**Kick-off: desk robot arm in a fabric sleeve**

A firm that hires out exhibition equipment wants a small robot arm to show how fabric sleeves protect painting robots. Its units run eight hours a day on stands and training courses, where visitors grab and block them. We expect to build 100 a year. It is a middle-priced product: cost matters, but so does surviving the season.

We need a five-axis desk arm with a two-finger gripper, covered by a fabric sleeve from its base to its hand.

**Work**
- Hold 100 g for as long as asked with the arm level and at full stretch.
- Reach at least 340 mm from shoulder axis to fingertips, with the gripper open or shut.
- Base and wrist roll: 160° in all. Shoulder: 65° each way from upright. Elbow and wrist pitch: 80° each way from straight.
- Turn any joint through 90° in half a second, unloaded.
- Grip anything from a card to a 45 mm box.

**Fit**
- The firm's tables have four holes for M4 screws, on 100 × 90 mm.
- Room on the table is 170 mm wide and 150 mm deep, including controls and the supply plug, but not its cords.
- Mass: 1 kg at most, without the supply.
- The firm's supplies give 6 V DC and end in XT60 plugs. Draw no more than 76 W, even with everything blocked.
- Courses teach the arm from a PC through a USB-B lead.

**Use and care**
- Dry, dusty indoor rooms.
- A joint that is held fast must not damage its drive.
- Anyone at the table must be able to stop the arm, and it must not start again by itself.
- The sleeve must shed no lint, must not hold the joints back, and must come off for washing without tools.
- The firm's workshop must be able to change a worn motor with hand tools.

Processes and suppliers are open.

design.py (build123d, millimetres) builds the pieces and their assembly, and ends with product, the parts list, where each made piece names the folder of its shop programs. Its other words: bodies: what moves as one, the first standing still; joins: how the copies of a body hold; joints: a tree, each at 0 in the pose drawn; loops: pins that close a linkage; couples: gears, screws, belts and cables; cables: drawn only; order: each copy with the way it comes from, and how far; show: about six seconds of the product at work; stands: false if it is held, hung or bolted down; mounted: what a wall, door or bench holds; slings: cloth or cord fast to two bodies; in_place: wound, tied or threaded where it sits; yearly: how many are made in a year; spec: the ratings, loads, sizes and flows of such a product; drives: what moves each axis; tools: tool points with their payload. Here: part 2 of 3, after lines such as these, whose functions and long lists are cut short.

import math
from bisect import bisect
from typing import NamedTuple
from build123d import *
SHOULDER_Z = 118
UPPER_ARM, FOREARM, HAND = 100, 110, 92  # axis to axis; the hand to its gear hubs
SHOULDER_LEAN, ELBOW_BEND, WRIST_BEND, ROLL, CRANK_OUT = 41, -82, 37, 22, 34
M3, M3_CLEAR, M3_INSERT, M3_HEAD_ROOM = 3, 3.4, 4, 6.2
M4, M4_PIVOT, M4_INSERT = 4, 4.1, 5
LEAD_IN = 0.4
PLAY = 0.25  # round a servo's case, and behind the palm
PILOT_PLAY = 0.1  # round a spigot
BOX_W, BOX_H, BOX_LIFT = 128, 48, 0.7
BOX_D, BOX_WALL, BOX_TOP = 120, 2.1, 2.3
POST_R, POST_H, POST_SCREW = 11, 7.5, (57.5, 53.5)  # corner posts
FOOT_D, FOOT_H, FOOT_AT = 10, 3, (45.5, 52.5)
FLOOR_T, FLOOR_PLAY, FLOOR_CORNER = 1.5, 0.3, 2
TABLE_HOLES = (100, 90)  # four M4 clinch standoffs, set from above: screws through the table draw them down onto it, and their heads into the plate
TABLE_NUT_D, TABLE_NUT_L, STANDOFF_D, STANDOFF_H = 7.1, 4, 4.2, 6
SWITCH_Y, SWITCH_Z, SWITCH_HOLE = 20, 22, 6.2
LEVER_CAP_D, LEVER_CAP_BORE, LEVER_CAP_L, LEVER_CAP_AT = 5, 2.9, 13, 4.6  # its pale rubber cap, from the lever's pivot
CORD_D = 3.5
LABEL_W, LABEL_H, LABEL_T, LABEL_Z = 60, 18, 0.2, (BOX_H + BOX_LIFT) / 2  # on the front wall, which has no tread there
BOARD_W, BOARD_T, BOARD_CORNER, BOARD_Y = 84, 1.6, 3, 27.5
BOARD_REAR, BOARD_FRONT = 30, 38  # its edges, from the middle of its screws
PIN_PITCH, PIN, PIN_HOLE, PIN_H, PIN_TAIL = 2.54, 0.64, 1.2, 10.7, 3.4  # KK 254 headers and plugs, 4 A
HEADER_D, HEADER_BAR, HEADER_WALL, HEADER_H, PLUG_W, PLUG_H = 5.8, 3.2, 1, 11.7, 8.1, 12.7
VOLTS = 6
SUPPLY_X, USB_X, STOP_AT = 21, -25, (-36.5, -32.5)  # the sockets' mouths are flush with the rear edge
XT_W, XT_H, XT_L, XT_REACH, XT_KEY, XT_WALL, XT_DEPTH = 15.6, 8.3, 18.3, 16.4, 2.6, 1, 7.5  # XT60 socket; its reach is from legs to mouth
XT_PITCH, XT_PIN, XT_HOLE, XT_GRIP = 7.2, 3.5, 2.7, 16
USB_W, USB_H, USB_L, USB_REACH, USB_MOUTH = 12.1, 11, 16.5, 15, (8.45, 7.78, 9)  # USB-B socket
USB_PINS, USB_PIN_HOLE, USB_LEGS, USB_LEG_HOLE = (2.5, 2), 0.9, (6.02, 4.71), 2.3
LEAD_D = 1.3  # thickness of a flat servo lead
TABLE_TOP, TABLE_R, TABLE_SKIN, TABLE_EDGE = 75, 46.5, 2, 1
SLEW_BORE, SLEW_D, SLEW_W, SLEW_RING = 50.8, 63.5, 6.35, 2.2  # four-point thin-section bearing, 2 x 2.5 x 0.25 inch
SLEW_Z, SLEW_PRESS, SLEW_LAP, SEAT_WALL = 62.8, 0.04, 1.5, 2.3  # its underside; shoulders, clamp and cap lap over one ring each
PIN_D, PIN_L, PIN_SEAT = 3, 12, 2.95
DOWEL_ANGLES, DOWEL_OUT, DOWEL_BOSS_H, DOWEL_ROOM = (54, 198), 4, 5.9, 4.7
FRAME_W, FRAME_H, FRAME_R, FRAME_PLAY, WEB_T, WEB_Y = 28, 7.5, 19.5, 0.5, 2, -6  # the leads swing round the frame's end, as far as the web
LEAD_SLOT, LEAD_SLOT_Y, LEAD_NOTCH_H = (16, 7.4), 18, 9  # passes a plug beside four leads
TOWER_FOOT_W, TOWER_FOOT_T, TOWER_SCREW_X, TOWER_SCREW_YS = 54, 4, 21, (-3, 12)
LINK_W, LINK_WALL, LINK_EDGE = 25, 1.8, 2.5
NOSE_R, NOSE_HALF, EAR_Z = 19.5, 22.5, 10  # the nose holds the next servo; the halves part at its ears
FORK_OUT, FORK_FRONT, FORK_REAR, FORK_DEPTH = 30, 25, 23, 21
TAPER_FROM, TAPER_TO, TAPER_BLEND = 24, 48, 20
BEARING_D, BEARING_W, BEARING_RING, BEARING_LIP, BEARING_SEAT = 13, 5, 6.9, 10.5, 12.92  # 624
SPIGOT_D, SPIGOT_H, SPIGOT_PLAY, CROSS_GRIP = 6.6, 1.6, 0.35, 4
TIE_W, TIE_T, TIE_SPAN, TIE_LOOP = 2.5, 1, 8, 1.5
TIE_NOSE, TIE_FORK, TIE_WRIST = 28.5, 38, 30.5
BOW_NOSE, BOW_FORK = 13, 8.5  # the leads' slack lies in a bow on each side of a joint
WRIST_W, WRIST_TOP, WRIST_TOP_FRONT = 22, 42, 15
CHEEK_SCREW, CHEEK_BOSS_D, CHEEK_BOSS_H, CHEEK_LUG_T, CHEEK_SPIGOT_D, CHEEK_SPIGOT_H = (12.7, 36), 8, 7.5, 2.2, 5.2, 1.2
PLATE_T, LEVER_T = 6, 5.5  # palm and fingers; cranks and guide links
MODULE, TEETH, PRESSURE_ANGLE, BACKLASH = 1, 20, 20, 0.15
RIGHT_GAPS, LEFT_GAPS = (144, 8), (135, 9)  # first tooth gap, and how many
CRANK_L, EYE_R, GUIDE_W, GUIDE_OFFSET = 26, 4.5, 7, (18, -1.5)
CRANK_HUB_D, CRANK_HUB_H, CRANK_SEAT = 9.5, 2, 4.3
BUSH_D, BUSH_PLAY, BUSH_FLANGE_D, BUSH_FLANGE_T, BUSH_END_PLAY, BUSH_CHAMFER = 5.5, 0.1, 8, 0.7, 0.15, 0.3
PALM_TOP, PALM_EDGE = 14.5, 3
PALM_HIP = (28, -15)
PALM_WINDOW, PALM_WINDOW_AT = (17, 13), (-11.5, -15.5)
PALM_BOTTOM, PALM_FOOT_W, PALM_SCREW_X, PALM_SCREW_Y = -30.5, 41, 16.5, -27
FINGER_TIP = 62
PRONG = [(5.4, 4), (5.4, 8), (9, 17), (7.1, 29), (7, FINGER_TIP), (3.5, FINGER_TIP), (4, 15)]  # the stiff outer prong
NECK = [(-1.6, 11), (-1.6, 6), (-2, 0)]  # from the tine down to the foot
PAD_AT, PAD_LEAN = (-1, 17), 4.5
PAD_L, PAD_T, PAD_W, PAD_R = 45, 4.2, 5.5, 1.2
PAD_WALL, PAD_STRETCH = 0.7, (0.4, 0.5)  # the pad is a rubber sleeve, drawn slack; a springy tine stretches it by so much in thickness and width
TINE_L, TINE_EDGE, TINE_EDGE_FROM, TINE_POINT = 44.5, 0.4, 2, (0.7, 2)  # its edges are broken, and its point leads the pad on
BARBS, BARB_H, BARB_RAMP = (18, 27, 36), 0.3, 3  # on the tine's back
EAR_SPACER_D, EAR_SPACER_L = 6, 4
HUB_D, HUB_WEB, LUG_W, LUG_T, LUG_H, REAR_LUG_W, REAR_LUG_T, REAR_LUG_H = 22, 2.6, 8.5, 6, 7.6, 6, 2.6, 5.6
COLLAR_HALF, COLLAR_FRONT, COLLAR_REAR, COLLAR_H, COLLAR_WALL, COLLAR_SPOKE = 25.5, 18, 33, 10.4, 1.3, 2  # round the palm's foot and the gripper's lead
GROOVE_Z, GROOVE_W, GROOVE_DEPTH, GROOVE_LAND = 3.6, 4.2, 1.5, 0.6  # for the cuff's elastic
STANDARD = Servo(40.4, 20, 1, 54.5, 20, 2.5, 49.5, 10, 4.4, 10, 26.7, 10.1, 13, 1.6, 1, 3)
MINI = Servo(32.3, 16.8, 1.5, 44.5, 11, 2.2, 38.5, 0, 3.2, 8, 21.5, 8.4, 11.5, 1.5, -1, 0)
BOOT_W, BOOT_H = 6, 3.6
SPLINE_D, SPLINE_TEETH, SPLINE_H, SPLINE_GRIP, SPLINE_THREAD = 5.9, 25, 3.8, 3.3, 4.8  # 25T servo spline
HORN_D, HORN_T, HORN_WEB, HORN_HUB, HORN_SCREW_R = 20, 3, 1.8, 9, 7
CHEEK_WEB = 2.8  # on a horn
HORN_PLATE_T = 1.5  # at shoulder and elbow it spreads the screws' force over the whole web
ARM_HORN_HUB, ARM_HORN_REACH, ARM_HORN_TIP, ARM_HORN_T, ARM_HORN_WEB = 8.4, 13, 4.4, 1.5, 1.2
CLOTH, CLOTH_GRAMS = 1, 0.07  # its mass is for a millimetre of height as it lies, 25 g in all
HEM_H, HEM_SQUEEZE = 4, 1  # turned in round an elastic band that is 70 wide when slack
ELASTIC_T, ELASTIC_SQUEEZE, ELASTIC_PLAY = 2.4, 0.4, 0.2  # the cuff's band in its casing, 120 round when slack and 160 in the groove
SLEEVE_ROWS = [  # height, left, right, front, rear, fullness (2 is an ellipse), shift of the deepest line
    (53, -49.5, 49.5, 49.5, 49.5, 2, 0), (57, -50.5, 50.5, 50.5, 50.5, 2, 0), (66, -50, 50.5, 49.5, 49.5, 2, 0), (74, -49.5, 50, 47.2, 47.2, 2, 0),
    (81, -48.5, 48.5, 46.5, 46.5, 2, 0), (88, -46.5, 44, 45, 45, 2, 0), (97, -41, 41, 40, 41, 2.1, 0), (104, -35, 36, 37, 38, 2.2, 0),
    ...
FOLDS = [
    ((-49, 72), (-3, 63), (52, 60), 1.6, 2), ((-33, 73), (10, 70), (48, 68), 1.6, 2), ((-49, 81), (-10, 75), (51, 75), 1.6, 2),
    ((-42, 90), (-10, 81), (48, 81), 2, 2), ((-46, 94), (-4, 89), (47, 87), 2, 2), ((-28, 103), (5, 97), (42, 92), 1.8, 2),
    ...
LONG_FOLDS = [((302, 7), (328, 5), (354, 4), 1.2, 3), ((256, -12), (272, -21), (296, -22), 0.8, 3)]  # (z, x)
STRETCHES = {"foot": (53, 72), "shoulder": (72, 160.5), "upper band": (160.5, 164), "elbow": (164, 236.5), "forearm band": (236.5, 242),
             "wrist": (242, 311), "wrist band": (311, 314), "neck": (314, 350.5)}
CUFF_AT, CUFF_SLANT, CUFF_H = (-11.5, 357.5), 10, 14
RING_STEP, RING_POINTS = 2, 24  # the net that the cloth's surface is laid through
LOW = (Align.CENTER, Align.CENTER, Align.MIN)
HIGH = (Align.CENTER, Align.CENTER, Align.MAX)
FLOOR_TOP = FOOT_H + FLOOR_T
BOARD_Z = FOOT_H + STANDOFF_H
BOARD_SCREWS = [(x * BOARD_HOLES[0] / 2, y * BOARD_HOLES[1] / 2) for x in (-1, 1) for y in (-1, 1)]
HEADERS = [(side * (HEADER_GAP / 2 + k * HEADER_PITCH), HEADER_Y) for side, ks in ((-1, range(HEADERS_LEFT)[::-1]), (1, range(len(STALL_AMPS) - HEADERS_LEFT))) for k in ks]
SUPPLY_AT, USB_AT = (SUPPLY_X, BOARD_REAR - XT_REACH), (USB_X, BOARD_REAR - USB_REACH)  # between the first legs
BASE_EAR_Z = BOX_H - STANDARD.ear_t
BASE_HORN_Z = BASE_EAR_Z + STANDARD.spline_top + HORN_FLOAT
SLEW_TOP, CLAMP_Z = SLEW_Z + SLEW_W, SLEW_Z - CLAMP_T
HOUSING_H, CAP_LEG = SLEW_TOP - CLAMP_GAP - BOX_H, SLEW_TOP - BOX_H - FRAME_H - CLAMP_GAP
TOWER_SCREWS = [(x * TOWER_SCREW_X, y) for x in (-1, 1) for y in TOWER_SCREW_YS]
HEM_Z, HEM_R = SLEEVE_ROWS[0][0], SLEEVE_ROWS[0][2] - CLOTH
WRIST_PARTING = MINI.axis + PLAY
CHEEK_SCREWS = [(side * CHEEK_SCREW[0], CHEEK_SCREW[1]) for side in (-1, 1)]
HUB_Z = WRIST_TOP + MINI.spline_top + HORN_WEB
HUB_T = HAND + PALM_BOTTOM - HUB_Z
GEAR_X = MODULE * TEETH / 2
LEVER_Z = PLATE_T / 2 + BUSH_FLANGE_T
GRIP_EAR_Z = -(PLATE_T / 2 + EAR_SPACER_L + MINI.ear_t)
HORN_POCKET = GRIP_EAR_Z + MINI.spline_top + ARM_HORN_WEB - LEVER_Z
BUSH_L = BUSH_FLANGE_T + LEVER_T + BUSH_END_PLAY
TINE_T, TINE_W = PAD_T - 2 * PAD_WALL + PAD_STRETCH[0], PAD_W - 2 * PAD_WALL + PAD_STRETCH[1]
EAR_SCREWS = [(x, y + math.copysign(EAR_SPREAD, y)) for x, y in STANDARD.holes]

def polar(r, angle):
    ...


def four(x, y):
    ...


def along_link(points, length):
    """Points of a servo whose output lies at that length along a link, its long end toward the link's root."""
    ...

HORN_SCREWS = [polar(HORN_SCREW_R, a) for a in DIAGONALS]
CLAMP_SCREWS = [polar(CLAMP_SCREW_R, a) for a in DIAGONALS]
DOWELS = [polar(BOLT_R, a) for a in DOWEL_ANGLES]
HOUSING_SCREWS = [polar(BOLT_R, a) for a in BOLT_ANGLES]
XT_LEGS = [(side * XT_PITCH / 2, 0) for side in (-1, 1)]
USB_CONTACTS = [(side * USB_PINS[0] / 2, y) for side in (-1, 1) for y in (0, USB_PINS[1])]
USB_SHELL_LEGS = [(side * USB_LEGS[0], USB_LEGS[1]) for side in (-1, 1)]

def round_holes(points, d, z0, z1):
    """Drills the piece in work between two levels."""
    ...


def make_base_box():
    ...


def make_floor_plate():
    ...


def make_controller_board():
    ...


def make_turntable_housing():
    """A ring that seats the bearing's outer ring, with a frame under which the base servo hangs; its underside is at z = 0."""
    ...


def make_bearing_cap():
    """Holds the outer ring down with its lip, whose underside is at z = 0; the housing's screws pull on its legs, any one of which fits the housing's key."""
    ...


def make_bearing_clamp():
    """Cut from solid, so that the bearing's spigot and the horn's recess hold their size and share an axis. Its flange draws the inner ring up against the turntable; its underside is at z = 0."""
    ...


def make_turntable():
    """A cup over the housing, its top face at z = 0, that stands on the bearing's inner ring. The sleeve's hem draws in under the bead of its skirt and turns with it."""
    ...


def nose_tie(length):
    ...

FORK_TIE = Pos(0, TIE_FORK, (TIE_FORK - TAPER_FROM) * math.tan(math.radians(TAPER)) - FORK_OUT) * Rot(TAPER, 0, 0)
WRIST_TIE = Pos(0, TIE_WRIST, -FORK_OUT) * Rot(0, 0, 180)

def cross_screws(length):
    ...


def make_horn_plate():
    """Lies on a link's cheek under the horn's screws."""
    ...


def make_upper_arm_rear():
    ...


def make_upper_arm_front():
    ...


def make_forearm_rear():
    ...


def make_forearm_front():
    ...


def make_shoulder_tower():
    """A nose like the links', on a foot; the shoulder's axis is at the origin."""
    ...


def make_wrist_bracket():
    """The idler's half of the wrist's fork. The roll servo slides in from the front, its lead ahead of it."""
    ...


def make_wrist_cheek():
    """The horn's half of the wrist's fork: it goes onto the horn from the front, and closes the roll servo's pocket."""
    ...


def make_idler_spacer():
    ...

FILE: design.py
# ================================================================ gripper
def collar_outline(out=0, z=0):
    """Two half ellipses, so far outside the floor of the collar's groove."""
    with BuildSketch(Plane.XY.offset(z), mode=Mode.PRIVATE) as outline:
        with BuildLine():
            for depth, start in ((COLLAR_REAR, 0), (COLLAR_FRONT, 180)):
                add(Edge.make_ellipse(COLLAR_HALF + out, depth + out, start_angle=start, end_angle=start + 180))
        make_face()
    return outline.sketch


def make_hand_hub():
    """Sits on the roll horn; the palm stands between its lugs. Its collar holds the sleeve's cuff between two beads, and off the gears."""
    sunk, top = COLLAR_WALL / 4, GROOVE_Z + GROOVE_W
    with BuildPart() as hub:
        extrude(collar_outline(), amount=COLLAR_H)
        for start, end in ((GROOVE_Z - GROOVE_LAND - GROOVE_DEPTH, GROOVE_Z), (top, COLLAR_H)):  # the beads slope underneath, to print
            loft([collar_outline(-sunk, start - sunk), collar_outline(GROOVE_DEPTH, start + GROOVE_DEPTH), collar_outline(GROOVE_DEPTH, end)], ruled=True)
        extrude(collar_outline(-COLLAR_WALL), amount=COLLAR_H, mode=Mode.SUBTRACT)
        with BuildSketch():
            Circle(HUB_D / 2)
            with Locations((0, (REAR_LUG_T - LUG_T + PLAY) / 2)):
                Rectangle(2 * COLLAR_HALF, PLATE_T + LUG_T + REAR_LUG_T + PLAY)
            Rectangle(COLLAR_SPOKE, 2 * COLLAR_REAR)
            add(collar_outline(-COLLAR_WALL / 2), mode=Mode.INTERSECT)
        extrude(amount=HUB_T)
        with BuildSketch(Plane.XY.offset(HUB_T)):
            with Locations(*[(x * (PALM_FOOT_W - LUG_W) / 2, -(PLATE_T + LUG_T) / 2) for x in (-1, 1)]):
                Rectangle(LUG_W, LUG_T)
        extrude(amount=LUG_H)
        with BuildSketch(Plane.XY.offset(HUB_T)):
            with Locations(*[(x * (PALM_FOOT_W - REAR_LUG_W) / 2, (PLATE_T + REAR_LUG_T) / 2 + PLAY) for x in (-1, 1)]):
                Rectangle(REAR_LUG_W, REAR_LUG_T)
        extrude(amount=REAR_LUG_H)
        chamfer([e for e in hub.edges().filter_by(Axis.X).filter_by_position(Axis.Z, HUB_T + 1, HUB_T + LUG_H) if abs(e.center().Y) < PLATE_T], LEAD_IN)
        round_holes([(0, 0)], M3_HEAD_ROOM - 0.2, 0, HUB_T)  # centres on the head of the horn's screw
        round_holes(HORN_SCREWS, M3_CLEAR, 0, HUB_T)
        round_holes(HORN_SCREWS, M3_HEAD_ROOM, HUB_WEB, HUB_T)
        with BuildSketch(Plane.XZ):
            with Locations(*[(x * PALM_SCREW_X, HUB_T + PALM_SCREW_Y - PALM_BOTTOM) for x in (-1, 1)]):
                Circle(M3_CLEAR / 2)
        extrude(amount=PLATE_T + LUG_T, mode=Mode.SUBTRACT)
        with BuildSketch(Plane.XZ.offset(PLATE_T / 2 + LUG_T)):  # the palm's screws go in through notches in the collar
            with Locations(*[(x * PALM_SCREW_X, HUB_T + PALM_SCREW_Y - PALM_BOTTOM + LUG_H / 2) for x in (-1, 1)]):
                SlotCenterToCenter(LUG_H, M3_HEAD_ROOM, rotation=90)
        extrude(amount=COLLAR_FRONT, mode=Mode.SUBTRACT)
    return hub.part


GUIDE_PIVOT = (GEAR_X + GUIDE_OFFSET[0], GUIDE_OFFSET[1])
PALM_PIVOTS = [GUIDE_PIVOT, (-GUIDE_PIVOT[0], GUIDE_PIVOT[1]), (-GEAR_X, 0)]
GRIP_EARS = [(GEAR_X + x, y) for x, y in along_link(MINI.holes, 0)]
PALM_SCREWS = [(x * PALM_SCREW_X, PALM_SCREW_Y) for x in (-1, 1)]


def make_palm():
    x, y = GUIDE_PIVOT
    flank = [(PALM_FOOT_W / 2, PALM_BOTTOM), PALM_HIP, (x + EYE_R, y - 3), (x + EYE_R, y + EYE_R)]
    crown = GEAR_X + MINI.width / 2 + PLAY + PALM_EDGE
    with BuildPart() as palm:
        with BuildSketch() as outline:
            Polygon(*flank, (crown, y + EYE_R), (crown, PALM_TOP - 6), (crown - 5, PALM_TOP), (-6, PALM_TOP - 1), (-16, y + EYE_R), *[(-a, b) for a, b in flank[::-1]], align=None)
            fillet(outline.vertices().filter_by(lambda v: abs(v.X) > x), EYE_R - 0.5)
            fillet(outline.vertices().filter_by(lambda v: abs(v.X) < x - 2 and v.Y > PALM_BOTTOM + 1), 2)
            with Locations((GEAR_X, MINI.mid)):  # window for the servo
                RectangleRounded(MINI.width + 2 * PLAY, MINI.length + 2 * PLAY, MINI.corner + PLAY, mode=Mode.SUBTRACT)
            with Locations(PALM_WINDOW_AT):  # lightens the hand
                RectangleRounded(*PALM_WINDOW, 4, mode=Mode.SUBTRACT)
        extrude(amount=PLATE_T)
        round_holes(PALM_PIVOTS, M4_PIVOT, 0, PLATE_T)
        round_holes(GRIP_EARS + PALM_SCREWS, M3, 0, PLATE_T)  # tapped
    return palm.part


def tooth_gap():
    """One involute gap on the x axis, with a full round root."""
    pressure = math.radians(PRESSURE_ANGLE)
    base, tip, root = GEAR_X * math.cos(pressure), GEAR_X + MODULE + 0.2, GEAR_X - 1.25 * MODULE

    def flank(r, side):
        roll = math.acos(base / r)
        half = (math.pi * MODULE + BACKLASH) / (4 * GEAR_X) - (math.tan(pressure) - pressure) + math.tan(roll) - roll
        return polar(r, side * math.degrees(half))

    with BuildSketch(mode=Mode.PRIVATE) as gap:
        with BuildLine():
            for side in (-1, 1):
                ThreePointArc(flank(base, side), flank(GEAR_X, side), flank(tip, side))
            ThreePointArc(flank(base, -1), (root, 0), flank(base, 1))
            Line(flank(tip, -1), flank(tip, 1))
        make_face()
    return gap.sketch


def gap_angles(first, count, side):
    return [90 + side * (first + k * 360 / TEETH - 90) for k in range(count)]


def crank_blank():
    """A round hub with its arm along y."""
    with BuildSketch(mode=Mode.PRIVATE) as outline:
        Circle(GEAR_X + MODULE)
        with Locations((0, CRANK_L / 2)):
            SlotCenterToCenter(CRANK_L, 2 * EYE_R, rotation=90)
        fillet(outline.vertices().filter_by(lambda v: GEAR_X / 2 < v.Y < CRANK_L / 2), 3)
    return outline.sketch


def crank_outline(first, count, side):
    with BuildSketch(mode=Mode.PRIVATE) as outline:
        add(crank_blank())
        with Locations(*[Rot(0, 0, angle) for angle in gap_angles(first, count, side)]):
            add(tooth_gap(), mode=Mode.SUBTRACT)
    return outline.sketch


def arm_horn_outline(play=0):
    with BuildSketch(mode=Mode.PRIVATE) as outline:
        Circle(ARM_HORN_HUB / 2 + play)
        with Locations((0, ARM_HORN_REACH / 2)):
            SlotCenterToCenter(ARM_HORN_REACH, ARM_HORN_TIP + 2 * play, rotation=90)
    return outline.sketch


def make_drive_crank():
    with BuildPart() as crank:
        extrude(crank_outline(*RIGHT_GAPS, 1), amount=LEVER_T)
        Cylinder(CRANK_HUB_D / 2, LEVER_T + CRANK_HUB_H, align=LOW)
        extrude(arm_horn_outline(PILOT_PLAY / 2), amount=HORN_POCKET, mode=Mode.SUBTRACT)  # keys the servo's horn
        round_holes([(0, 0)], M3_CLEAR, 0, CRANK_SEAT)
        round_holes([(0, 0)], M3_HEAD_ROOM, CRANK_SEAT, LEVER_T + CRANK_HUB_H)
        round_holes([(0, CRANK_L)], BUSH_D + BUSH_PLAY, 0, LEVER_T)
    return crank.part


def make_idler_crank():
    with BuildPart() as crank:
        extrude(crank_outline(*LEFT_GAPS, -1), amount=LEVER_T)
        round_holes([(0, 0), (0, CRANK_L)], BUSH_D + BUSH_PLAY, 0, LEVER_T)
    return crank.part


def make_guide_link():
    with BuildPart() as link:
        with BuildSketch() as outline:
            with Locations((0, 0), (0, CRANK_L)):
                Circle(EYE_R)
            Rectangle(GUIDE_W, CRANK_L, align=(Align.CENTER, Align.MIN))
            fillet(outline.vertices().filter_by(lambda v: 1 < v.Y < CRANK_L - 1), 4)
        extrude(amount=LEVER_T)
        round_holes([(0, 0), (0, CRANK_L)], BUSH_D + BUSH_PLAY, 0, LEVER_T)
    return link.part


TINE = Pos(*PAD_AT) * Rot(0, 0, PAD_LEAN)
PAD = TINE * Pos(BARB_H / 2, 0)


def tine():
    """Along y from its root, about its own middle; its back is toward +x."""
    t, w, (taper, point) = TINE_T / 2, TINE_W / 2, TINE_POINT
    barbs = [p for y in BARBS for p in ((t, y - BARB_H), (t + BARB_H, y), (t, y + BARB_RAMP))]
    with BuildPart(mode=Mode.PRIVATE) as body:
        with BuildSketch():
            Polygon((-t, 0), (t, 0), *barbs, (t, TINE_L - point), (t - taper, TINE_L), (taper - t, TINE_L), (-t, TINE_L - point), align=None)
        extrude(amount=w, both=True)
        with BuildSketch(Plane.XZ.offset(-TINE_EDGE_FROM)):  # the four long edges
            with Locations(*four(t + TINE_EDGE, w + TINE_EDGE)):
                RegularPolygon(3 * TINE_EDGE, 4)
        extrude(amount=-TINE_L, mode=Mode.SUBTRACT)
        with BuildSketch(Plane.YZ):  # the point's other two edges
            with Locations((TINE_L, -w), (TINE_L, w)):
                RegularPolygon(taper, 4)
        extrude(amount=TINE_T, both=True, mode=Mode.SUBTRACT)
    return body.part


def make_finger():
    """A foot on two pivots that forks into a stiff prong and a springy tine for the pad; the prong backs the tine under load."""
    root = [tuple((TINE * Pos(side * TINE_T / 2, y)).position)[:2] for side, y in ((1, -2), (1, 0), (-1, 0), (-1, -2))]
    with BuildPart() as finger:
        with BuildSketch() as outline:
            SlotCenterPoint((GUIDE_OFFSET[0] / 2, GUIDE_OFFSET[1] / 2), GUIDE_OFFSET, 2 * EYE_R)
            Polygon((PRONG[0][0], 0), *PRONG[1:], *root, *NECK, align=None)
            fillet(outline.vertices().filter_by(lambda v: v.X > PAD_AT[0] and abs(v.Y - PRONG[-1][1]) < 0.2), 1.2)
            fillet(outline.vertices().filter_by(lambda v: 3 < v.Y < 5 and abs(v.X) < 7), 2)
            fillet(outline.vertices().filter_by(lambda v: v.X > 5 and 7 < v.Y < 30), 6)
            fillet(outline.vertices().filter_by(lambda v: v.Y > FINGER_TIP - 1), 1)
        extrude(amount=PLATE_T)
        with Locations(TINE * Pos(0, 0, PLATE_T / 2)):
            add(tine())
        round_holes([(0, 0), GUIDE_OFFSET], M4_PIVOT, 0, PLATE_T)
    return finger.part


def make_finger_pad():
    with BuildPart() as pad:
        with BuildSketch():
            RectangleRounded(PAD_T, PAD_W, PAD_R)
            RectangleRounded(PAD_T - 2 * PAD_WALL, PAD_W - 2 * PAD_WALL, PAD_R - PAD_WALL, mode=Mode.SUBTRACT)
        extrude(amount=PAD_L)
    return pad.part


def make_pivot_bush():
    with BuildPart() as bush:
        Cylinder(BUSH_FLANGE_D / 2, BUSH_FLANGE_T, align=LOW)
        Cylinder(BUSH_D / 2, BUSH_L, align=LOW)
        chamfer(bush.edges().sort_by(Axis.Z)[-1], BUSH_CHAMFER)
        round_holes([(0, 0)], M4_PIVOT, 0, BUSH_L)
    return bush.part


# ================================================================ sleeve
def sleeve_row(z):
    """The rows' values at a height, on smooth curves through them."""
    z = min(max(z, SLEEVE_ROWS[0][0]), SLEEVE_ROWS[-1][0])
    k = min(bisect([row[0] for row in SLEEVE_ROWS], z) - 1, len(SLEEVE_ROWS) - 2)
    before, a, b, after = (SLEEVE_ROWS[min(max(k + i, 0), len(SLEEVE_ROWS) - 1)] for i in (-1, 0, 1, 2))
    h, t = b[0] - a[0], (z - a[0]) / (b[0] - a[0])
    return [p + (q - p) * t * t * (3 - 2 * t) + h * t * (1 - t) * ((1 - t) * (q - o) / (b[0] - before[0]) - t * (r - p) / (after[0] - a[0]))
            for o, p, q, r in zip(before[1:], a[1:], b[1:], after[1:])]


def creases(folds, along, across):
    """How far the cloth stands out at a place: a crease has a ridge on each side, and fades toward its ends."""
    lift = 0
    for *points, depth, width in folds:
        if points[0][0] < along < points[2][0]:
            line = sum(v * math.prod((along - w) / (u - w) for w, _ in points if w != u) for u, v in points)
            t, s = (across - line) / width, (along - points[0][0]) / (points[2][0] - points[0][0])
            lift += depth * min(1.25 * math.sin(math.pi * s) ** 1.2, 1) * (t * t - 0.6) * math.exp(-t * t / 2)
    return lift


def sleeve_skin(z, turn):
    """The point of the sleeve's outside at a height and an angle round it."""
    left, right, front, rear, full, shift = sleeve_row(z)
    c, s = math.cos(turn), math.sin(turn)
    r = (abs(c) ** full + abs(s) ** full) ** (-1 / full)
    x, y = (left + right) / 2 + (right - left) / 2 * r * c + shift * (1 - (r * c) ** 2), (rear if s > 0 else front) * r * s
    lift = creases(FOLDS, x, z) + creases(LONG_FOLDS, z, x)
    return Vector(x + lift * c, y + lift * s, z)


def sleeve_point(z, turn, depth, level=1):
    """The point that lies so deep under the outside; toward a rim it is kept more and more level with it."""
    if not depth:
        return sleeve_skin(z, turn)
    normal = (sleeve_skin(z, turn + 0.02) - sleeve_skin(z, turn - 0.02)).cross(sleeve_skin(z + 0.3, turn) - sleeve_skin(z - 0.3, turn)).normalized()
    return sleeve_skin(z, turn) - (normal * (1 - level) + Vector(normal.X, normal.Y, 0) * level / (1 - normal.Z**2)) * depth


CUFF = Pos(CUFF_AT[0], 0, CUFF_AT[1]) * Rot(0, -CUFF_SLANT, 0)


def cuff_point(z, turn, depth, level=1):
    """The same for the slanted cuff, which laps over the neck; its edge is at z = 0."""
    point, slant = Vector(CUFF_AT[0], 0, 0), math.radians(CUFF_SLANT)
    for _ in range(4):
        point = sleeve_point(CUFF_AT[1] + z / math.cos(slant) + (point.X - CUFF_AT[0]) * math.tan(slant), turn, depth - CLOTH)
    point = (CUFF.inverse() * Pos(point)).position
    return Vector(point.X, point.Y, z)


def cloth_row(z, half, depth, point, level=1):
    return [point(z, math.pi * (half + k / RING_POINTS), depth, level) for k in range(RING_POINTS + 1)]


def cloth_curve(points):
    return Edge.make_spline(points, parameters=list(range(len(points))))


def cloth_faces(levels, depth, point):
    """Front and rear surface through rings at those levels."""
    faces = []
    for half in (0, 1):
        net = [cloth_row(z, half, depth, point, max(1 - min(k, len(levels) - 1 - k) / 2, 0)) for k, z in enumerate(levels)]
        faces.append(Face.make_gordon_surface([cloth_curve(row) for row in net], [cloth_curve([row[k] for row in net]) for k in (0, -1)], 0.01))
    return faces


def cloth_levels(low, high):
    steps = max(round((high - low) / RING_STEP), 3)
    return [low + (high - low) * k / steps for k in range(steps + 1)]


def cloth_rim(faces, end):
    return Wire([face.edges().sort_by(Axis.Z)[end] for face in faces])


def sleeve_length(low, high, point=sleeve_point):
    outside, inside = (cloth_faces(cloth_levels(low, high), depth, point) for depth in (0, CLOTH))
    rims = [Face(cloth_rim(outside, end), [cloth_rim(inside, end)]) for end in (0, -1)]
    with BuildPart() as length:
        add(Solid(Shell(outside + inside + rims)).fix())
    return length.part


def make_sleeve_hem():
    return ring(2 * HEM_R, 2 * (TABLE_R - HEM_SQUEEZE), HEM_Z, HEM_Z + HEM_H)


def make_sleeve_foot():
    return sleeve_length(*STRETCHES["foot"])


def make_sleeve_shoulder():
    return sleeve_length(*STRETCHES["shoulder"])


def make_sleeve_upper_band():
    return sleeve_length(*STRETCHES["upper band"])


def make_sleeve_elbow():
    return sleeve_length(*STRETCHES["elbow"])


def make_sleeve_forearm_band():
    return sleeve_length(*STRETCHES["forearm band"])


def make_sleeve_wrist():
    return sleeve_length(*STRETCHES["wrist"])


def make_sleeve_wrist_band():
    return sleeve_length(*STRETCHES["wrist band"])


def make_sleeve_neck():
    return sleeve_length(*STRETCHES["neck"])


def make_sleeve_elastic():
    """The band at the foot of the cuff, as it lies in the collar's groove."""
    with BuildPart() as band:
        with BuildSketch():
            add(collar_outline(ELASTIC_T - ELASTIC_SQUEEZE))
            add(collar_outline(-ELASTIC_SQUEEZE), mode=Mode.SUBTRACT)
        extrude(amount=GROOVE_W - ELASTIC_PLAY)
    return band.part


def make_sleeve_cuff():
    return sleeve_length(-CUFF_H, 0, cuff_point)


# ================================================================ bought parts
def make_servo_case(servo):
    height = servo.up + servo.down
    with BuildPart() as case:
        with BuildSketch(Plane.XY.offset(-servo.down)):
            with Locations((servo.mid, 0)):
                RectangleRounded(servo.length, servo.width, servo.corner)
        extrude(amount=height)
        for z in (servo.up - 0.14 * height, 0.25 * servo.up - 0.75 * servo.down):  # seams between lid, middle and floor
            with BuildSketch(Plane.XY.offset(z)):
                with Locations((servo.mid, 0)):
                    Rectangle(servo.length + 1, servo.width + 1)
                    RectangleRounded(servo.length - 0.5, servo.width - 0.5, servo.corner, mode=Mode.SUBTRACT)
            extrude(amount=0.25, mode=Mode.SUBTRACT)
        with BuildSketch():
            with Locations((servo.mid, 0)):
                RectangleRounded(servo.ears, servo.ear_w, 1.6)
            with Locations(*servo.holes):
                Circle(servo.hole / 2, mode=Mode.SUBTRACT)
        extrude(amount=servo.ear_t)
        with BuildSketch(Plane.XY.offset(servo.up)):  # collar and gear cover
            Circle(servo.collar / 2)
            with Locations((-0.6 * servo.collar, 0)):
                Circle(0.38 * servo.collar)
        extrude(amount=servo.collar_h)
        round_holes([(0, 0)], SPLINE_D + 0.4, servo.up + servo.collar_h - 2, servo.spline_top)
        with Locations(servo.lead):
            if servo.boot:
                Box(servo.boot, BOOT_W, BOOT_H, align=(Align.MAX, Align.CENTER, Align.CENTER))
            Box(3, 3 * LEAD_D + 0.6, LEAD_D + 0.6, mode=Mode.SUBTRACT)
    return case.part


def spline_outline():
    with BuildSketch(mode=Mode.PRIVATE) as outline:
        Circle(SPLINE_D / 2)
        with PolarLocations(SPLINE_D / 2, SPLINE_TEETH):
            Rectangle(0.1 * SPLINE_D, 1.3 * SPLINE_D / SPLINE_TEETH, mode=Mode.SUBTRACT)
    return outline.sketch


def make_servo_output(servo):
    with BuildPart() as output:
        extrude(Pos(0, 0, servo.spline_top) * spline_outline(), amount=0.4 - SPLINE_H)
        with Locations((0, 0, servo.up + servo.collar_h - 2)):
            Cylinder(SPLINE_D / 2, 2.4, align=LOW)
        round_holes([(0, 0)], M3, servo.spline_top - SPLINE_THREAD, servo.spline_top)
    return output.part


def make_disc_horn():
    with BuildPart() as horn:
        with Locations((0, 0, HORN_WEB)):
            Cylinder(HORN_D / 2, HORN_T, align=HIGH)
            chamfer(horn.edges().filter_by(GeomType.CIRCLE), 0.3)
            Cylinder(HORN_HUB / 2, HORN_WEB + SPLINE_GRIP, align=HIGH)
        extrude(spline_outline(), amount=-SPLINE_GRIP, mode=Mode.SUBTRACT)
        round_holes([(0, 0)], M3_CLEAR, 0, HORN_WEB)
        round_holes(HORN_SCREWS, M3, HORN_WEB - HORN_T, HORN_WEB)
    return horn.part


def make_arm_horn():
    with BuildPart() as horn:
        extrude(Pos(0, 0, ARM_HORN_WEB) * arm_horn_outline(), amount=-ARM_HORN_T)
        Cylinder(ARM_HORN_HUB / 2, SPLINE_GRIP, align=HIGH)
        extrude(spline_outline(), amount=-SPLINE_GRIP, mode=Mode.SUBTRACT)
        round_holes([(0, 0)], M3_CLEAR, 0, ARM_HORN_WEB)
    return horn.part


def screw(d, length, head, high, drive, point=False):
    """A round-headed screw with a hexagon socket of that size, or with a cross recess."""
    rim = 0.15 * high if drive else 0.42 * high
    tip = [(0.1 * d, -length), (d / 2, 0.8 * d - length)] if point else [(0.38 * d, -length), (d / 2, 0.12 * d - length)]
    with BuildPart() as part:
        with BuildSketch(Plane.XZ):
            with BuildLine():
                Polyline((0.2 * head, high), (0, high), (0, -length), *tip, (d / 2, 0), (head / 2, 0), (head / 2, rim))
                RadiusArc((0.2 * head, high), (head / 2, rim), 0.45 * head)
            make_face()
        revolve(axis=Axis.Z)
        with BuildSketch(Plane.XY.offset(high)):
            if drive:
                RegularPolygon(drive / 2, 6, major_radius=False)
            else:
                Rectangle(0.9 * d, 0.2 * d)
                Rectangle(0.2 * d, 0.9 * d)
        extrude(amount=-0.6 * high, mode=Mode.SUBTRACT)
    return part.part


def make_m3_screw(length):
    return screw(M3, length, 5.7, 1.65, 2)


def make_idler_screw():
    return screw(M4, 12, 7.6, 2.2, 2.5)


def make_pivot_screw():
    return screw(M4, 20, 8, 3.1, None)


def make_ear_screw():
    with BuildPart() as part:
        add(screw(2.9, 9.5, 5.6, 2.35, None, point=True))
        Cylinder(7.5 / 2, 0.8, align=LOW)  # its collar covers the ear's wide hole
    return part.part


def make_small_ear_screw():
    return screw(2.9, 9.5, 5.5, 2.4, None, point=True)


def make_lock_nut():
    with BuildPart() as nut:
        with BuildSketch():
            RegularPolygon(3.5, 6, major_radius=False)
        extrude(amount=3.2)
        Cylinder(3.3, 5, align=LOW)
        chamfer(nut.edges().sort_by(Axis.Z)[-1], 0.5)
        round_holes([(0, 0)], M4, 0, 5)
    return nut.part


def ring(outside, bore, z0, z1):
    with BuildPart() as part:
        with Locations((0, 0, z0)):
            Cylinder(outside / 2, z1 - z0, align=LOW)
        round_holes([(0, 0)], bore, z0, z1)
    return part.part


def make_table_nut():
    with BuildPart() as nut:
        Cylinder(TABLE_NUT_D / 2, TABLE_NUT_L, align=LOW)
        Cylinder(TABLE_NUT_D / 2 + 0.04, FLOOR_T, align=LOW)
        round_holes([(0, 0)], M4, 0, TABLE_NUT_L)
    return nut.part


def make_pin():
    with BuildPart() as pin:
        Cylinder(PIN_D / 2, PIN_L, align=LOW)
        chamfer(pin.edges().filter_by(GeomType.CIRCLE), 0.3)
    return pin.part


def make_foot():
    with BuildPart() as foot:
        Cone(0.42 * FOOT_D, FOOT_D / 2, FOOT_H, align=HIGH)
    return foot.part


def make_cable_tie():
    """Closed round the leads and the strip of wall between two slots; the wall's outer face is at z = 0."""
    with BuildPart() as tie:
        with BuildSketch(Plane.XZ):
            with Locations((0, (LINK_WALL - TIE_LOOP) / 2)):
                RectangleRounded(TIE_SPAN + 2 * TIE_T, LINK_WALL + TIE_LOOP + 2 * TIE_T, TIE_T)
                Rectangle(TIE_SPAN, LINK_WALL + TIE_LOOP, mode=Mode.SUBTRACT)
        extrude(amount=TIE_W / 2, both=True)
        with Locations((-TIE_SPAN / 2, 0, 0)):
            Box(4.2, 4.7, 3.6, align=(Align.MAX, Align.CENTER, Align.MAX))
    return tie.part


def make_servo_header():
    with BuildPart() as header:
        Box(3 * PIN_PITCH, HEADER_D, HEADER_BAR, align=LOW)
        with Locations((0, (HEADER_WALL - HEADER_D) / 2)):  # the wall keys the plug; its locking ramp isn't drawn
            Box(2 * PIN_PITCH, HEADER_WALL, HEADER_H, align=LOW)
        with Locations((0, 0, -PIN_TAIL)), GridLocations(PIN_PITCH, 0, 3, 1):
            Box(PIN, PIN, PIN_TAIL + PIN_H, align=LOW)
    return header.part


def make_servo_plug():
    with BuildPart() as plug:
        Box(PLUG_W, HEADER_D, PLUG_H, align=LOW)
        with Locations((0, -HEADER_D / 2)):  # two ribs straddle the header's wall: it goes on one way round, and not one pin off
            Box(2 * PIN_PITCH + 0.4, 2 * HEADER_WALL + 0.1, PLUG_H, align=LOW, mode=Mode.SUBTRACT)
        with GridLocations(PIN_PITCH, 0, 3, 1):
            Box(PIN - 0.04, PIN - 0.04, PLUG_H, align=LOW, mode=Mode.SUBTRACT)
            with Locations((0, 0, PIN_H - HEADER_BAR - 1)):  # the wires enter here, down to the pins
                Box(1.8, 1.8, PLUG_H, align=LOW, mode=Mode.SUBTRACT)
    return plug.part


def xt60_outline(inset=0):
    """Across x and z; the bevelled side is minus."""
    with BuildSketch(Plane.XZ, mode=Mode.PRIVATE) as outline:
        Rectangle(XT_W - 2 * inset, XT_H - 2 * inset)
        chamfer(outline.vertices().group_by(Axis.X)[0], XT_KEY - 0.6 * inset)
    return outline.sketch


def make_supply_socket():
    mouth = Pos(0, XT_REACH, XT_H / 2)
    with BuildPart() as socket:
        extrude(mouth * xt60_outline(), amount=XT_L)
        extrude(mouth * xt60_outline(XT_WALL), amount=XT_DEPTH, mode=Mode.SUBTRACT)
        with Locations(*XT_LEGS):
            Cylinder(XT_HOLE / 2 - 0.1, PIN_TAIL, align=HIGH)
            with Locations(mouth * Pos(0, -XT_DEPTH)):
                Cylinder(XT_PIN / 2, XT_DEPTH - 1, rotation=(-90, 0, 0), align=LOW)
    return socket.part


def make_supply_plug():
    """Its shoulder is at y = 0."""
    with BuildPart() as plug:
        extrude(xt60_outline(), amount=-XT_GRIP)
        extrude(xt60_outline(XT_WALL + 0.1), amount=XT_DEPTH - 0.2)
        with Locations(*XT_LEGS):
            Cylinder(XT_PIN / 2 - 0.02, XT_DEPTH, rotation=(90, 0, 0), align=LOW, mode=Mode.SUBTRACT)
            with Locations((0, XT_GRIP / 2)):  # the cords are soldered in here
                Cylinder(CORD_D / 2 + 0.1, XT_GRIP, rotation=(-90, 0, 0), align=LOW, mode=Mode.SUBTRACT)
    return plug.part


def make_usb_socket():
    with BuildPart() as socket:
        with Locations((0, USB_REACH - USB_L / 2)):
            Box(USB_W, USB_L, USB_H, align=LOW)
        with BuildSketch(Plane.XZ.offset(-USB_REACH)) as mouth:
            with Locations((0, USB_H / 2)):
                Rectangle(*USB_MOUTH[:2])
                chamfer(mouth.vertices().group_by(Axis.Y)[-1], 1.4)
                Rectangle(5.6, 3.2, mode=Mode.SUBTRACT)
        extrude(amount=USB_MOUTH[2], mode=Mode.SUBTRACT)
        for legs, hole in ((USB_CONTACTS, USB_PIN_HOLE), (USB_SHELL_LEGS, USB_LEG_HOLE)):
            with Locations(*legs):
                Cylinder(hole / 2 - 0.1, 2 * PIN_TAIL)
    return socket.part


SWITCH_BUSH, SWITCH_PIVOT, SWITCH_CASE, SWITCH_TILT, SWITCH_TAGS, SWITCH_TAG_L = 9, 6.9, (13.2, 7.9, 9.7), 12.5, (-4.7, 0), 4.2
SWITCH_LEVER_L, SWITCH_TIP_R = 11.1, 1.52


def make_switch_body():
    with BuildPart() as body:
        Box(*SWITCH_CASE, align=HIGH)
        Cylinder(3, SWITCH_BUSH, align=LOW)
        chamfer(body.edges().group_by(Axis.Z)[-1], 0.4)
        round_holes([(0, 0)], 4.4, SWITCH_PIVOT - 2.2, SWITCH_BUSH)
        with Locations(*[(x, 0, -SWITCH_CASE[2]) for x in SWITCH_TAGS]):
            Box(0.8, 2, SWITCH_TAG_L, align=HIGH)
    return body.part

def make_switch_lever():
    with BuildPart() as lever:
        Sphere(2.15)
        Cone(1, 1.5, SWITCH_LEVER_L, align=LOW)
        with Locations((0, 0, SWITCH_LEVER_L)):
            Sphere(SWITCH_TIP_R)
    return lever.part


def make_lever_cap():
    with BuildPart() as cap:
        with Locations((0, 0, LEVER_CAP_AT)):
            Cylinder(LEVER_CAP_D / 2, LEVER_CAP_L, align=LOW)
        fillet(cap.edges().sort_by(Axis.Z)[-1], 1.5)
        round_holes([(0, 0)], LEVER_CAP_BORE, 0, SWITCH_LEVER_L + SWITCH_TIP_R)
    return cap.part


def make_warning_label():
    """Its print isn't drawn."""
    with BuildPart() as label:
        with BuildSketch():
            RectangleRounded(LABEL_W, LABEL_H, 2)
        extrude(amount=LABEL_T)
    return label.part


def make_switch_nut():
    with BuildPart() as nut:
        with BuildSketch():
            RegularPolygon(4, 6, major_radius=False)
            Circle(3, mode=Mode.SUBTRACT)
        extrude(amount=2)
    return nut.part


# ================================================================ where the links stand
FLAT = Rot(90, 0, 0)  # stands a piece that is drawn lying flat
OVER = Rot(180, 0, 0)
TABLE = Pos(0, 0, TABLE_TOP)
TOWER = Pos(0, 0, SHOULDER_Z) * FLAT
UPPER = TOWER * Rot(0, 0, -SHOULDER_LEAN)
FORE = UPPER * Pos(0, UPPER_ARM) * Rot(0, 0, -ELBOW_BEND)
WRIST = FORE * Pos(0, FOREARM) * Rot(0, 0, -WRIST_BEND)
HUB = WRIST * FLAT.inverse() * Rot(0, 0, ROLL) * Pos(0, 0, HUB_Z)
PALM = HUB * Pos(0, 0, HAND - HUB_Z) * FLAT
NOSES = [(TOWER, 0), (UPPER, UPPER_ARM), (FORE, FOREARM)]  # each holds the servo that drives the next fork
FORKS = [UPPER, FORE, WRIST]
BASE_SERVO = Pos(0, 0, BASE_EAR_Z) * Rot(0, 0, 90)
PITCH_SERVOS = [link * Pos(0, length, EAR_Z) * Rot(0, 0, 90) for link, length in NOSES]
ROLL_SERVO = WRIST * Pos(0, WRIST_TOP) * FLAT.inverse() * Rot(0, 0, -90)
GRIP_SERVO = PALM * Pos(GEAR_X, 0, GRIP_EAR_Z) * Rot(0, 0, 90)
HORNS = [Pos(0, 0, BASE_HORN_Z), *[fork * Pos(0, 0, EAR_Z + STANDARD.spline_top) for fork in FORKS], HUB * Pos(0, 0, -HORN_WEB)]
CRANKS = [PALM * Pos(side * GEAR_X, 0, LEVER_Z) * Rot(0, 0, -side * CRANK_OUT) for side in (1, -1)]  # right, left
GUIDES = [PALM * Pos(side * GUIDE_PIVOT[0], GUIDE_PIVOT[1], LEVER_Z) * Rot(0, 0, -side * CRANK_OUT) for side in (1, -1)]
GRIP_HORN = CRANKS[0] * Pos(0, 0, HORN_POCKET - ARM_HORN_WEB)
CRANK_PIN = Vector(GEAR_X, 0) + Vector(polar(CRANK_L, 90 - CRANK_OUT))
FINGERS = [PALM * Rot(0, turn, 0) * Pos(CRANK_PIN) for turn in (0, 180)]
FINGER_PIVOTS = [(side * (CRANK_PIN.X + x), CRANK_PIN.Y + y) for side in (1, -1) for x, y in ((0, 0), GUIDE_OFFSET)]
PIVOTS = [PALM * Pos(x, y) for x, y in PALM_PIVOTS + FINGER_PIVOTS]
BOARD = Pos(0, BOARD_Y, BOARD_Z)
SUPPLY_PLUG = BOARD * Pos(SUPPLY_X, BOARD_REAR, BOARD_T + XT_H / 2)
LABEL = Pos(0, -BOX_D / 2, LABEL_Z) * FLAT
SWITCH = Pos(BOX_WALL - BOX_W / 2, SWITCH_Y, SWITCH_Z) * Rot(0, -90, 0) * Rot(0, 0, 90)
LEVER = SWITCH * Pos(0, 0, SWITCH_PIVOT) * Rot(0, -SWITCH_TILT, 0)
TIES = [TOWER * nose_tie(0), UPPER * FORK_TIE, UPPER * nose_tie(UPPER_ARM), FORE * FORK_TIE, FORE * nose_tie(FOREARM), WRIST * WRIST_TIE]
CROSS_SCREWS = [link * Pos(x, y, EAR_Z - SPIGOT_H) for link, length in NOSES[1:] for x, y in cross_screws(length)]

if __name__ == "__main__":
    standard, mini, output, mini_output, horn = make_servo_case(STANDARD), make_servo_case(MINI), make_servo_output(STANDARD), make_servo_output(MINI), make_disc_horn()
    m3x6, m3x8, m3x10, m3x12, m3x16 = (make_m3_screw(length) for length in (6, 8, 10, 12, 16))
    ear_screw, small_ear_screw, idler_screw, pivot_screw, lock_nut = make_ear_screw(), make_small_ear_screw(), make_idler_screw(), make_pivot_screw(), make_lock_nut()
    insert, short_insert, idler_insert = ring(M3_INSERT, M3, -6, 0), ring(M3_INSERT, M3, -4, 0), ring(M4_INSERT, M4, -5, 0)
    inner_ring, outer_ring = ring(BEARING_RING, M4, 0, BEARING_W), ring(BEARING_D, BEARING_RING + 0.5, 0, BEARING_W)
    table_nut, standoff, ear_spacer = make_table_nut(), ring(STANDOFF_D, M3, 0, STANDOFF_H), ring(EAR_SPACER_D, 3.2, 0, EAR_SPACER_L)
    pin, foot, tie, header, plug = make_pin(), make_foot(), make_cable_tie(), make_servo_header(), make_servo_plug()
    horn_plate, spacer, guide, finger, pad, bush = make_horn_plate(), make_idler_spacer(), make_guide_link(), make_finger(), make_finger_pad(), make_pivot_bush()
    assembly = Compound(children=[
        Location() * make_base_box(),  # Base box-1
        Pos(0, 0, FOOT_H) * make_floor_plate(),  # Floor plate-1
        *[Pos(x, y, FLOOR_TOP) * OVER * insert for x, y in four(*POST_SCREW)],  # Insert
        *[Pos(x, y, FOOT_H) * OVER * m3x8 for x, y in four(*POST_SCREW)],  # Floor screw
        *[Pos(x, y, FOOT_H) * foot for x, y in four(*FOOT_AT)],  # Rubber foot
        *[Pos(x / 2, y / 2, FLOOR_TOP) * OVER * table_nut for x, y in four(*TABLE_HOLES)],  # Table nut
        *[Pos(x, y + BOARD_Y, FOOT_H) * standoff for x, y in BOARD_SCREWS],  # Standoff
        BOARD * make_controller_board(),  # Controller board-1
        *[BOARD * Pos(x, y, BOARD_T) * m3x6 for x, y in BOARD_SCREWS],  # Board screw
        *[BOARD * Pos(x, y, BOARD_T) * header for x, y in HEADERS],  # Servo header
        *[BOARD * Pos(x, y, BOARD_T + HEADER_BAR) * plug for x, y in HEADERS],  # Servo plug
        BOARD * Pos(*SUPPLY_AT, BOARD_T) * make_supply_socket(),  # Supply socket-1
        SUPPLY_PLUG * make_supply_plug(),  # Supply plug-1
        BOARD * Pos(*USB_AT, BOARD_T) * make_usb_socket(),  # USB socket-1
        SWITCH * make_switch_body(),  # Stop switch body-1
        LEVER * make_switch_lever(),  # Stop switch lever-1
        LEVER * make_lever_cap(),  # Lever cap-1
        SWITCH * Pos(0, 0, BOX_WALL) * make_switch_nut(),  # Switch nut-1
        LABEL * make_warning_label(),  # Warning label-1
        Pos(0, 0, BOX_H) * make_turntable_housing(),  # Turntable housing-1
        Pos(0, 0, SLEW_TOP) * make_bearing_cap(),  # Bearing cap-1
        *[Pos(x, y, SLEW_TOP - CAP_LEG) * OVER * insert for x, y in HOUSING_SCREWS],  # Insert
        *[Pos(x, y, BOX_H - BOX_TOP) * OVER * m3x16 for x, y in HOUSING_SCREWS],  # Housing screw
        *[Pos(x, y, BOX_H - DOWEL_OUT) * pin for x, y in DOWELS],  # Dowel
        Pos(0, 0, SLEW_Z) * ring(SLEW_D, SLEW_D - 2 * SLEW_RING, 0, SLEW_W),  # Base bearing outer ring-1
        Pos(0, 0, SLEW_Z) * ring(SLEW_BORE + 2 * SLEW_RING, SLEW_BORE, 0, SLEW_W),  # Base bearing inner ring-1
        Pos(0, 0, CLAMP_Z) * make_bearing_clamp(),  # Bearing clamp-1
        *[Pos(x, y, CLAMP_Z) * OVER * small_ear_screw for x, y in CLAMP_SCREWS],  # Clamp screw
        BASE_SERVO * standard,  # Base servo case-1
        Pos(0, 0, BASE_EAR_Z) * output,  # Base servo output-1
        *[BASE_SERVO * Pos(x, y) * OVER * ear_screw for x, y in STANDARD.holes],  # Ear screw
        TABLE * make_turntable(),  # Turntable-1
        TOWER * make_shoulder_tower(),  # Shoulder tower-1
        *[TABLE * Pos(x, y) * short_insert for x, y in TOWER_SCREWS],  # Short insert
        *[TABLE * Pos(x, y, TOWER_FOOT_T) * m3x8 for x, y in TOWER_SCREWS],  # Tower screw
        PITCH_SERVOS[0] * standard,  # Shoulder servo case-1
        HORNS[1] * Pos(0, 0, -STANDARD.spline_top) * output,  # Shoulder servo output-1
        UPPER * make_upper_arm_rear(),  # Upper arm rear-1
        UPPER * make_upper_arm_front(),  # Upper arm front-1
        PITCH_SERVOS[1] * standard,  # Elbow servo case-1
        HORNS[2] * Pos(0, 0, -STANDARD.spline_top) * output,  # Elbow servo output-1
        FORE * make_forearm_rear(),  # Forearm rear-1
        FORE * make_forearm_front(),  # Forearm front-1
        PITCH_SERVOS[2] * standard,  # Pitch servo case-1
        HORNS[3] * Pos(0, 0, -STANDARD.spline_top) * output,  # Pitch servo output-1
        *[place * insert for place in CROSS_SCREWS],  # Insert
        *[place * Pos(0, 0, CROSS_GRIP) * m3x10 for place in CROSS_SCREWS],  # Cross screw
        *[place * Pos(x, y, STANDARD.ear_t) * ear_screw for place in PITCH_SERVOS for x, y in EAR_SCREWS],  # Ear screw
        *[place * horn for place in HORNS],  # Disc horn
        *[place * Pos(0, 0, HORN_WEB) * m3x6 for place in HORNS[1:]],  # Spline screw
        *[place * Pos(x, y, HORN_WEB + web) * m3x6 for place, web in ((HORNS[0], CHEEK_WEB), (HORNS[3], CHEEK_WEB), (HORNS[4], HUB_WEB)) for x, y in HORN_SCREWS],  # Horn screw
        *[fork * Pos(0, 0, FORK_OUT) * horn_plate for fork in FORKS[:2]],  # Horn plate
        *[fork * Pos(x, y, FORK_OUT + HORN_PLATE_T) * m3x8 for fork in FORKS[:2] for x, y in HORN_SCREWS],  # Long horn screw
        *[fork * Pos(0, 0, -NOSE_HALF) * OVER * idler_insert for fork in FORKS],  # Idler insert
        *[fork * Pos(0, 0, -NOSE_HALF) * OVER * spacer for fork in FORKS],  # Idler spacer
        *[fork * Pos(0, 0, -FORK_OUT) * inner_ring for fork in FORKS],  # Idler bearing inner ring
        *[fork * Pos(0, 0, -FORK_OUT) * outer_ring for fork in FORKS],  # Idler bearing outer ring
        *[fork * Pos(0, 0, -FORK_OUT) * OVER * idler_screw for fork in FORKS],  # Idler screw
        *[place * tie for place in TIES],  # Cable tie
        WRIST * make_wrist_bracket(),  # Wrist bracket-1
        WRIST * make_wrist_cheek(),  # Wrist cheek-1
        *[WRIST * Pos(x, y, WRIST_PARTING + CHEEK_LUG_T) * small_ear_screw for x, y in CHEEK_SCREWS],  # Cheek screw
        ROLL_SERVO * mini,  # Roll servo case-1
        HORNS[4] * Pos(0, 0, -MINI.spline_top) * mini_output,  # Roll servo output-1
        *[ROLL_SERVO * Pos(x, y, MINI.ear_t) * small_ear_screw for x, y in MINI.holes],  # Small ear screw
        HUB * make_hand_hub(),  # Hand hub-1
        PALM * Pos(0, 0, -PLATE_T / 2) * make_palm(),  # Palm-1
        *[PALM * Pos(x, y, PLATE_T / 2 + LUG_T) * m3x12 for x, y in PALM_SCREWS],  # Palm screw
        GRIP_SERVO * mini,  # Gripper servo case-1
        GRIP_HORN * Pos(0, 0, -MINI.spline_top) * mini_output,  # Gripper servo output-1
        *[PALM * Pos(x, y, -PLATE_T / 2) * OVER * ear_spacer for x, y in GRIP_EARS],  # Ear spacer
        *[PALM * Pos(x, y, GRIP_EAR_Z) * OVER * m3x12 for x, y in GRIP_EARS],  # Gripper servo screw
        GRIP_HORN * make_arm_horn(),  # Arm horn-1
        CRANKS[0] * make_drive_crank(),  # Drive gear crank-1
        CRANKS[0] * Pos(0, 0, CRANK_SEAT) * m3x8,  # Crank screw-1
        CRANKS[1] * make_idler_crank(),  # Idler gear crank-1
        *[place * guide for place in GUIDES],  # Guide link
        *[place * Pos(0, 0, -PLATE_T / 2) * finger for place in FINGERS],  # Finger
        *[place * PAD * FLAT.inverse() * pad for place in FINGERS],  # Finger pad
        *[place * Pos(0, 0, PLATE_T / 2) * bush for place in PIVOTS],  # Pivot bush
        *[place * Pos(0, 0, PLATE_T / 2 + BUSH_L) * pivot_screw for place in PIVOTS],  # Pivot screw
        *[place * Pos(0, 0, -PLATE_T / 2) * OVER * lock_nut for place in PIVOTS],  # Lock nut
        Location() * make_sleeve_hem(),  # Sleeve hem-1
        Location() * make_sleeve_foot(),  # Sleeve foot-1
        Location() * make_sleeve_shoulder(),  # Sleeve shoulder-1
        Location() * make_sleeve_upper_band(),  # Sleeve upper band-1
        Location() * make_sleeve_elbow(),  # Sleeve elbow-1
        Location() * make_sleeve_forearm_band(),  # Sleeve forearm band-1
        Location() * make_sleeve_wrist(),  # Sleeve wrist-1
        Location() * make_sleeve_wrist_band(),  # Sleeve wrist band-1
        Location() * make_sleeve_neck(),  # Sleeve neck-1
        HUB * Pos(0, 0, GROOVE_Z) * make_sleeve_elastic(),  # Sleeve elastic-1
        CUFF * make_sleeve_cuff(),  # Sleeve cuff-1
    ])


# ================================================================ the product
def copies(name, first, last=None):
    return [f"{name}-{k}" for k in range(first, (last or first) + 1)]


def spot(place, x=0, y=0, z=0):
    return [round(v, 3) for v in (place * Pos(x, y, z)).position]


def way(place, x=0, y=0, z=1):
    return [round(v, 5) for v in (place * Pos(x, y, z)).position - place.position]


def made(name, material, finish, **more):
    return {name: {"folder": name.lower().replace(" ", "_"), "material": material, "finish": finish, **more}}


def bought(what, finish, *names, **more):
    return {name: {"bought": what, "finish": finish, **more} for name in names}


def tapped(d, pitch, points, z0, z1):
    return [{"male": False, "d": d, "pitch": pitch, "from": [x, y, z0], "to": [x, y, z1]} for x, y in points]


def servo_unit(joint, servo, what, grams):
    return {**bought(what, "black plastic", f"{joint} servo case", material="pa6, glass-filled", grams=grams - 1.2),
            **bought(what, "brass", f"{joint} servo output", material="brass", grams=1.2, threads=tapped(M3, 0.5, [(0, 0)], servo.spline_top, servo.spline_top - SPLINE_THREAD))}


HORN_FIXINGS = {"Base": copies("Horn screw", 1, 4), "Shoulder": ["Horn plate-1", *copies("Long horn screw", 1, 4)], "Elbow": ["Horn plate-2", *copies("Long horn screw", 5, 8)],
                "Pitch": copies("Horn screw", 5, 8), "Roll": copies("Horn screw", 9, 12)}


def driven(k, joint):
    """What turns with the k-th servo's output."""
    return [f"{joint} servo output-1", f"Disc horn-{k}", *[f"Spline screw-{k - 1}"] * (k > 1), *HORN_FIXINGS[joint]]


def nose(k, joint):
    """What the k-th nose holds."""
    return [f"{joint} servo case-1", *copies("Ear screw", 4 * k + 1, 4 * k + 4), *(f"Idler {name}-{k}" for name in ("insert", "spacer", "bearing inner ring", "screw"))]


def pivots(first, last):
    return [c for name in ("Pivot bush", "Pivot screw", "Lock nut") for c in copies(name, first, last)]


def hinge(name, on, moves, place, axis, *ends, **more):
    return {"name": name, "type": "hinge", "on": on, "moves": moves, "at": spot(place), "axis": way(place, *axis), **({"range": list(ends)} if ends else {}), **more}


def drive(joint, servo, stall, speed, volts=VOLTS):
    """Hobby servos list only a stall torque, which falls with the voltage; a third of what is left on the 6 V rail is taken as lasting."""
    peak = stall * VOLTS / volts
    return {"joint": joint, "by": [f"{servo} servo case-1", f"{servo} servo output-1"], "rated": round(peak / 3, 2), "peak": round(peak, 2), "speed": speed, "brake": False}


def put(names, place, toward=(0, 0, 1), travel=40):
    return {"put": [names] if isinstance(names, str) else names, "from": way(place, *toward), "travel": travel}


def group(name, steps, place, toward, travel):
    return [{"group": name, "steps": steps}, put("@" + name, place, toward, travel)]


def cable(d, cores, finish, *runs):
    """Each run is a body, a place and points there; the cable's heading follows from the points' neighbours."""
    points = [(body, Vector(spot(place, *p))) for body, place, ps in runs for p in ps]
    legs = [(b[1] - a[1]).normalized() for a, b in zip(points, points[1:])]
    headings = [(p + q).normalized() for p, q in zip(legs[:1] + legs, legs + legs[-1:])]
    return {"d": d, "cores": cores, "finish": finish, "through": [[body, list(p), [round(v, 4) for v in h]] for (body, p), h in zip(points, headings)]}


WORLD, UP, DOWN = Location(), (0, 0, 1), (0, 0, -1)
LINKS = [("turntable", TOWER, 0), ("upper arm", UPPER, UPPER_ARM), ("forearm", FORE, FOREARM)]
LEAD_LIE = LEAD_D / 2 + 0.1  # a lead's middle above the face that it lies on
OVER_IDLER = -FORK_OUT - 3.2


def lane(k):
    """Where the lead of the k-th servo above the turntable lies in the bundle."""
    return (2 - k) * (LEAD_D + 0.1)


def fork_bow(x):
    """From a fork's tie to the idler's head."""
    return [(x - BOW_FORK, 17, -FORK_OUT - 1.6), (x - 0.8 * BOW_FORK, 8, OVER_IDLER + 0.6)]


def down_link(k, x, passing):
    """Down the back of a link and through its ties. A lead crosses a joint on its axis, over the idler's head, where turning asks no length, with a bow on each side."""
    body, place, length = LINKS[k]
    bow = [(x, length, OVER_IDLER), (x + 0.75 * BOW_NOSE, length - 5.5, OVER_IDLER + 1), (x + BOW_NOSE, length - 13, -FORK_OUT + 1), (x + 0.6 * BOW_NOSE, length - 19.5, -NOSE_HALF - 3)]
    points = bow * passing + [(x, length - TIE_NOSE + 2, -NOSE_HALF - LEAD_LIE), (x, length - TIE_NOSE - 2, -NOSE_HALF - LEAD_LIE)]
    if not k:  # in at the tower's foot, down through the bearing, and outside the base servo's frame
        inside, outside = LEAD_SLOT_Y + 2, FRAME_R + 3.5
        return [(body, place, points), (body, WORLD, [(x, NOSE_HALF + LEAD_LIE, TABLE_TOP + LEAD_NOTCH_H), (x, inside, TABLE_TOP + 1), (x, inside, SLEW_Z + 1), (x, outside, BOX_H + FRAME_H), (x, outside, BOX_H - BOX_TOP)])]
    return [(body, place, points + [(x, TAPER_TO + 4, -NOSE_HALF - 1.2)]), (body, place * FORK_TIE, [(x, 2, -LEAD_LIE), (x, -2, -LEAD_LIE)]),
            (body, place, [(x - BOW_FORK / 2, TAPER_FROM + 3, -FORK_OUT - 0.6), *fork_bow(x)])]


def to_plug(k, start):
    """A loop toward the rear, from that x: it pays out as the base turns, and lets the floor plate down."""
    x, y = HEADERS[k]
    top = BOARD_T + HEADER_BAR + PLUG_H
    loop = [(start, y + 9, top + 13), ((start + 2 * x) / 3, y + 28, top + 12), (x, y + 35, top + 9), (x, y + 35, top + 3), (x, y + 28, top), (x, y + 5.5, top + 6)]
    return ("base", BOARD, [*loop, (x, y, top + 0.5), (x, y, top - 1), (x, y, BOARD_T + PIN_H)])
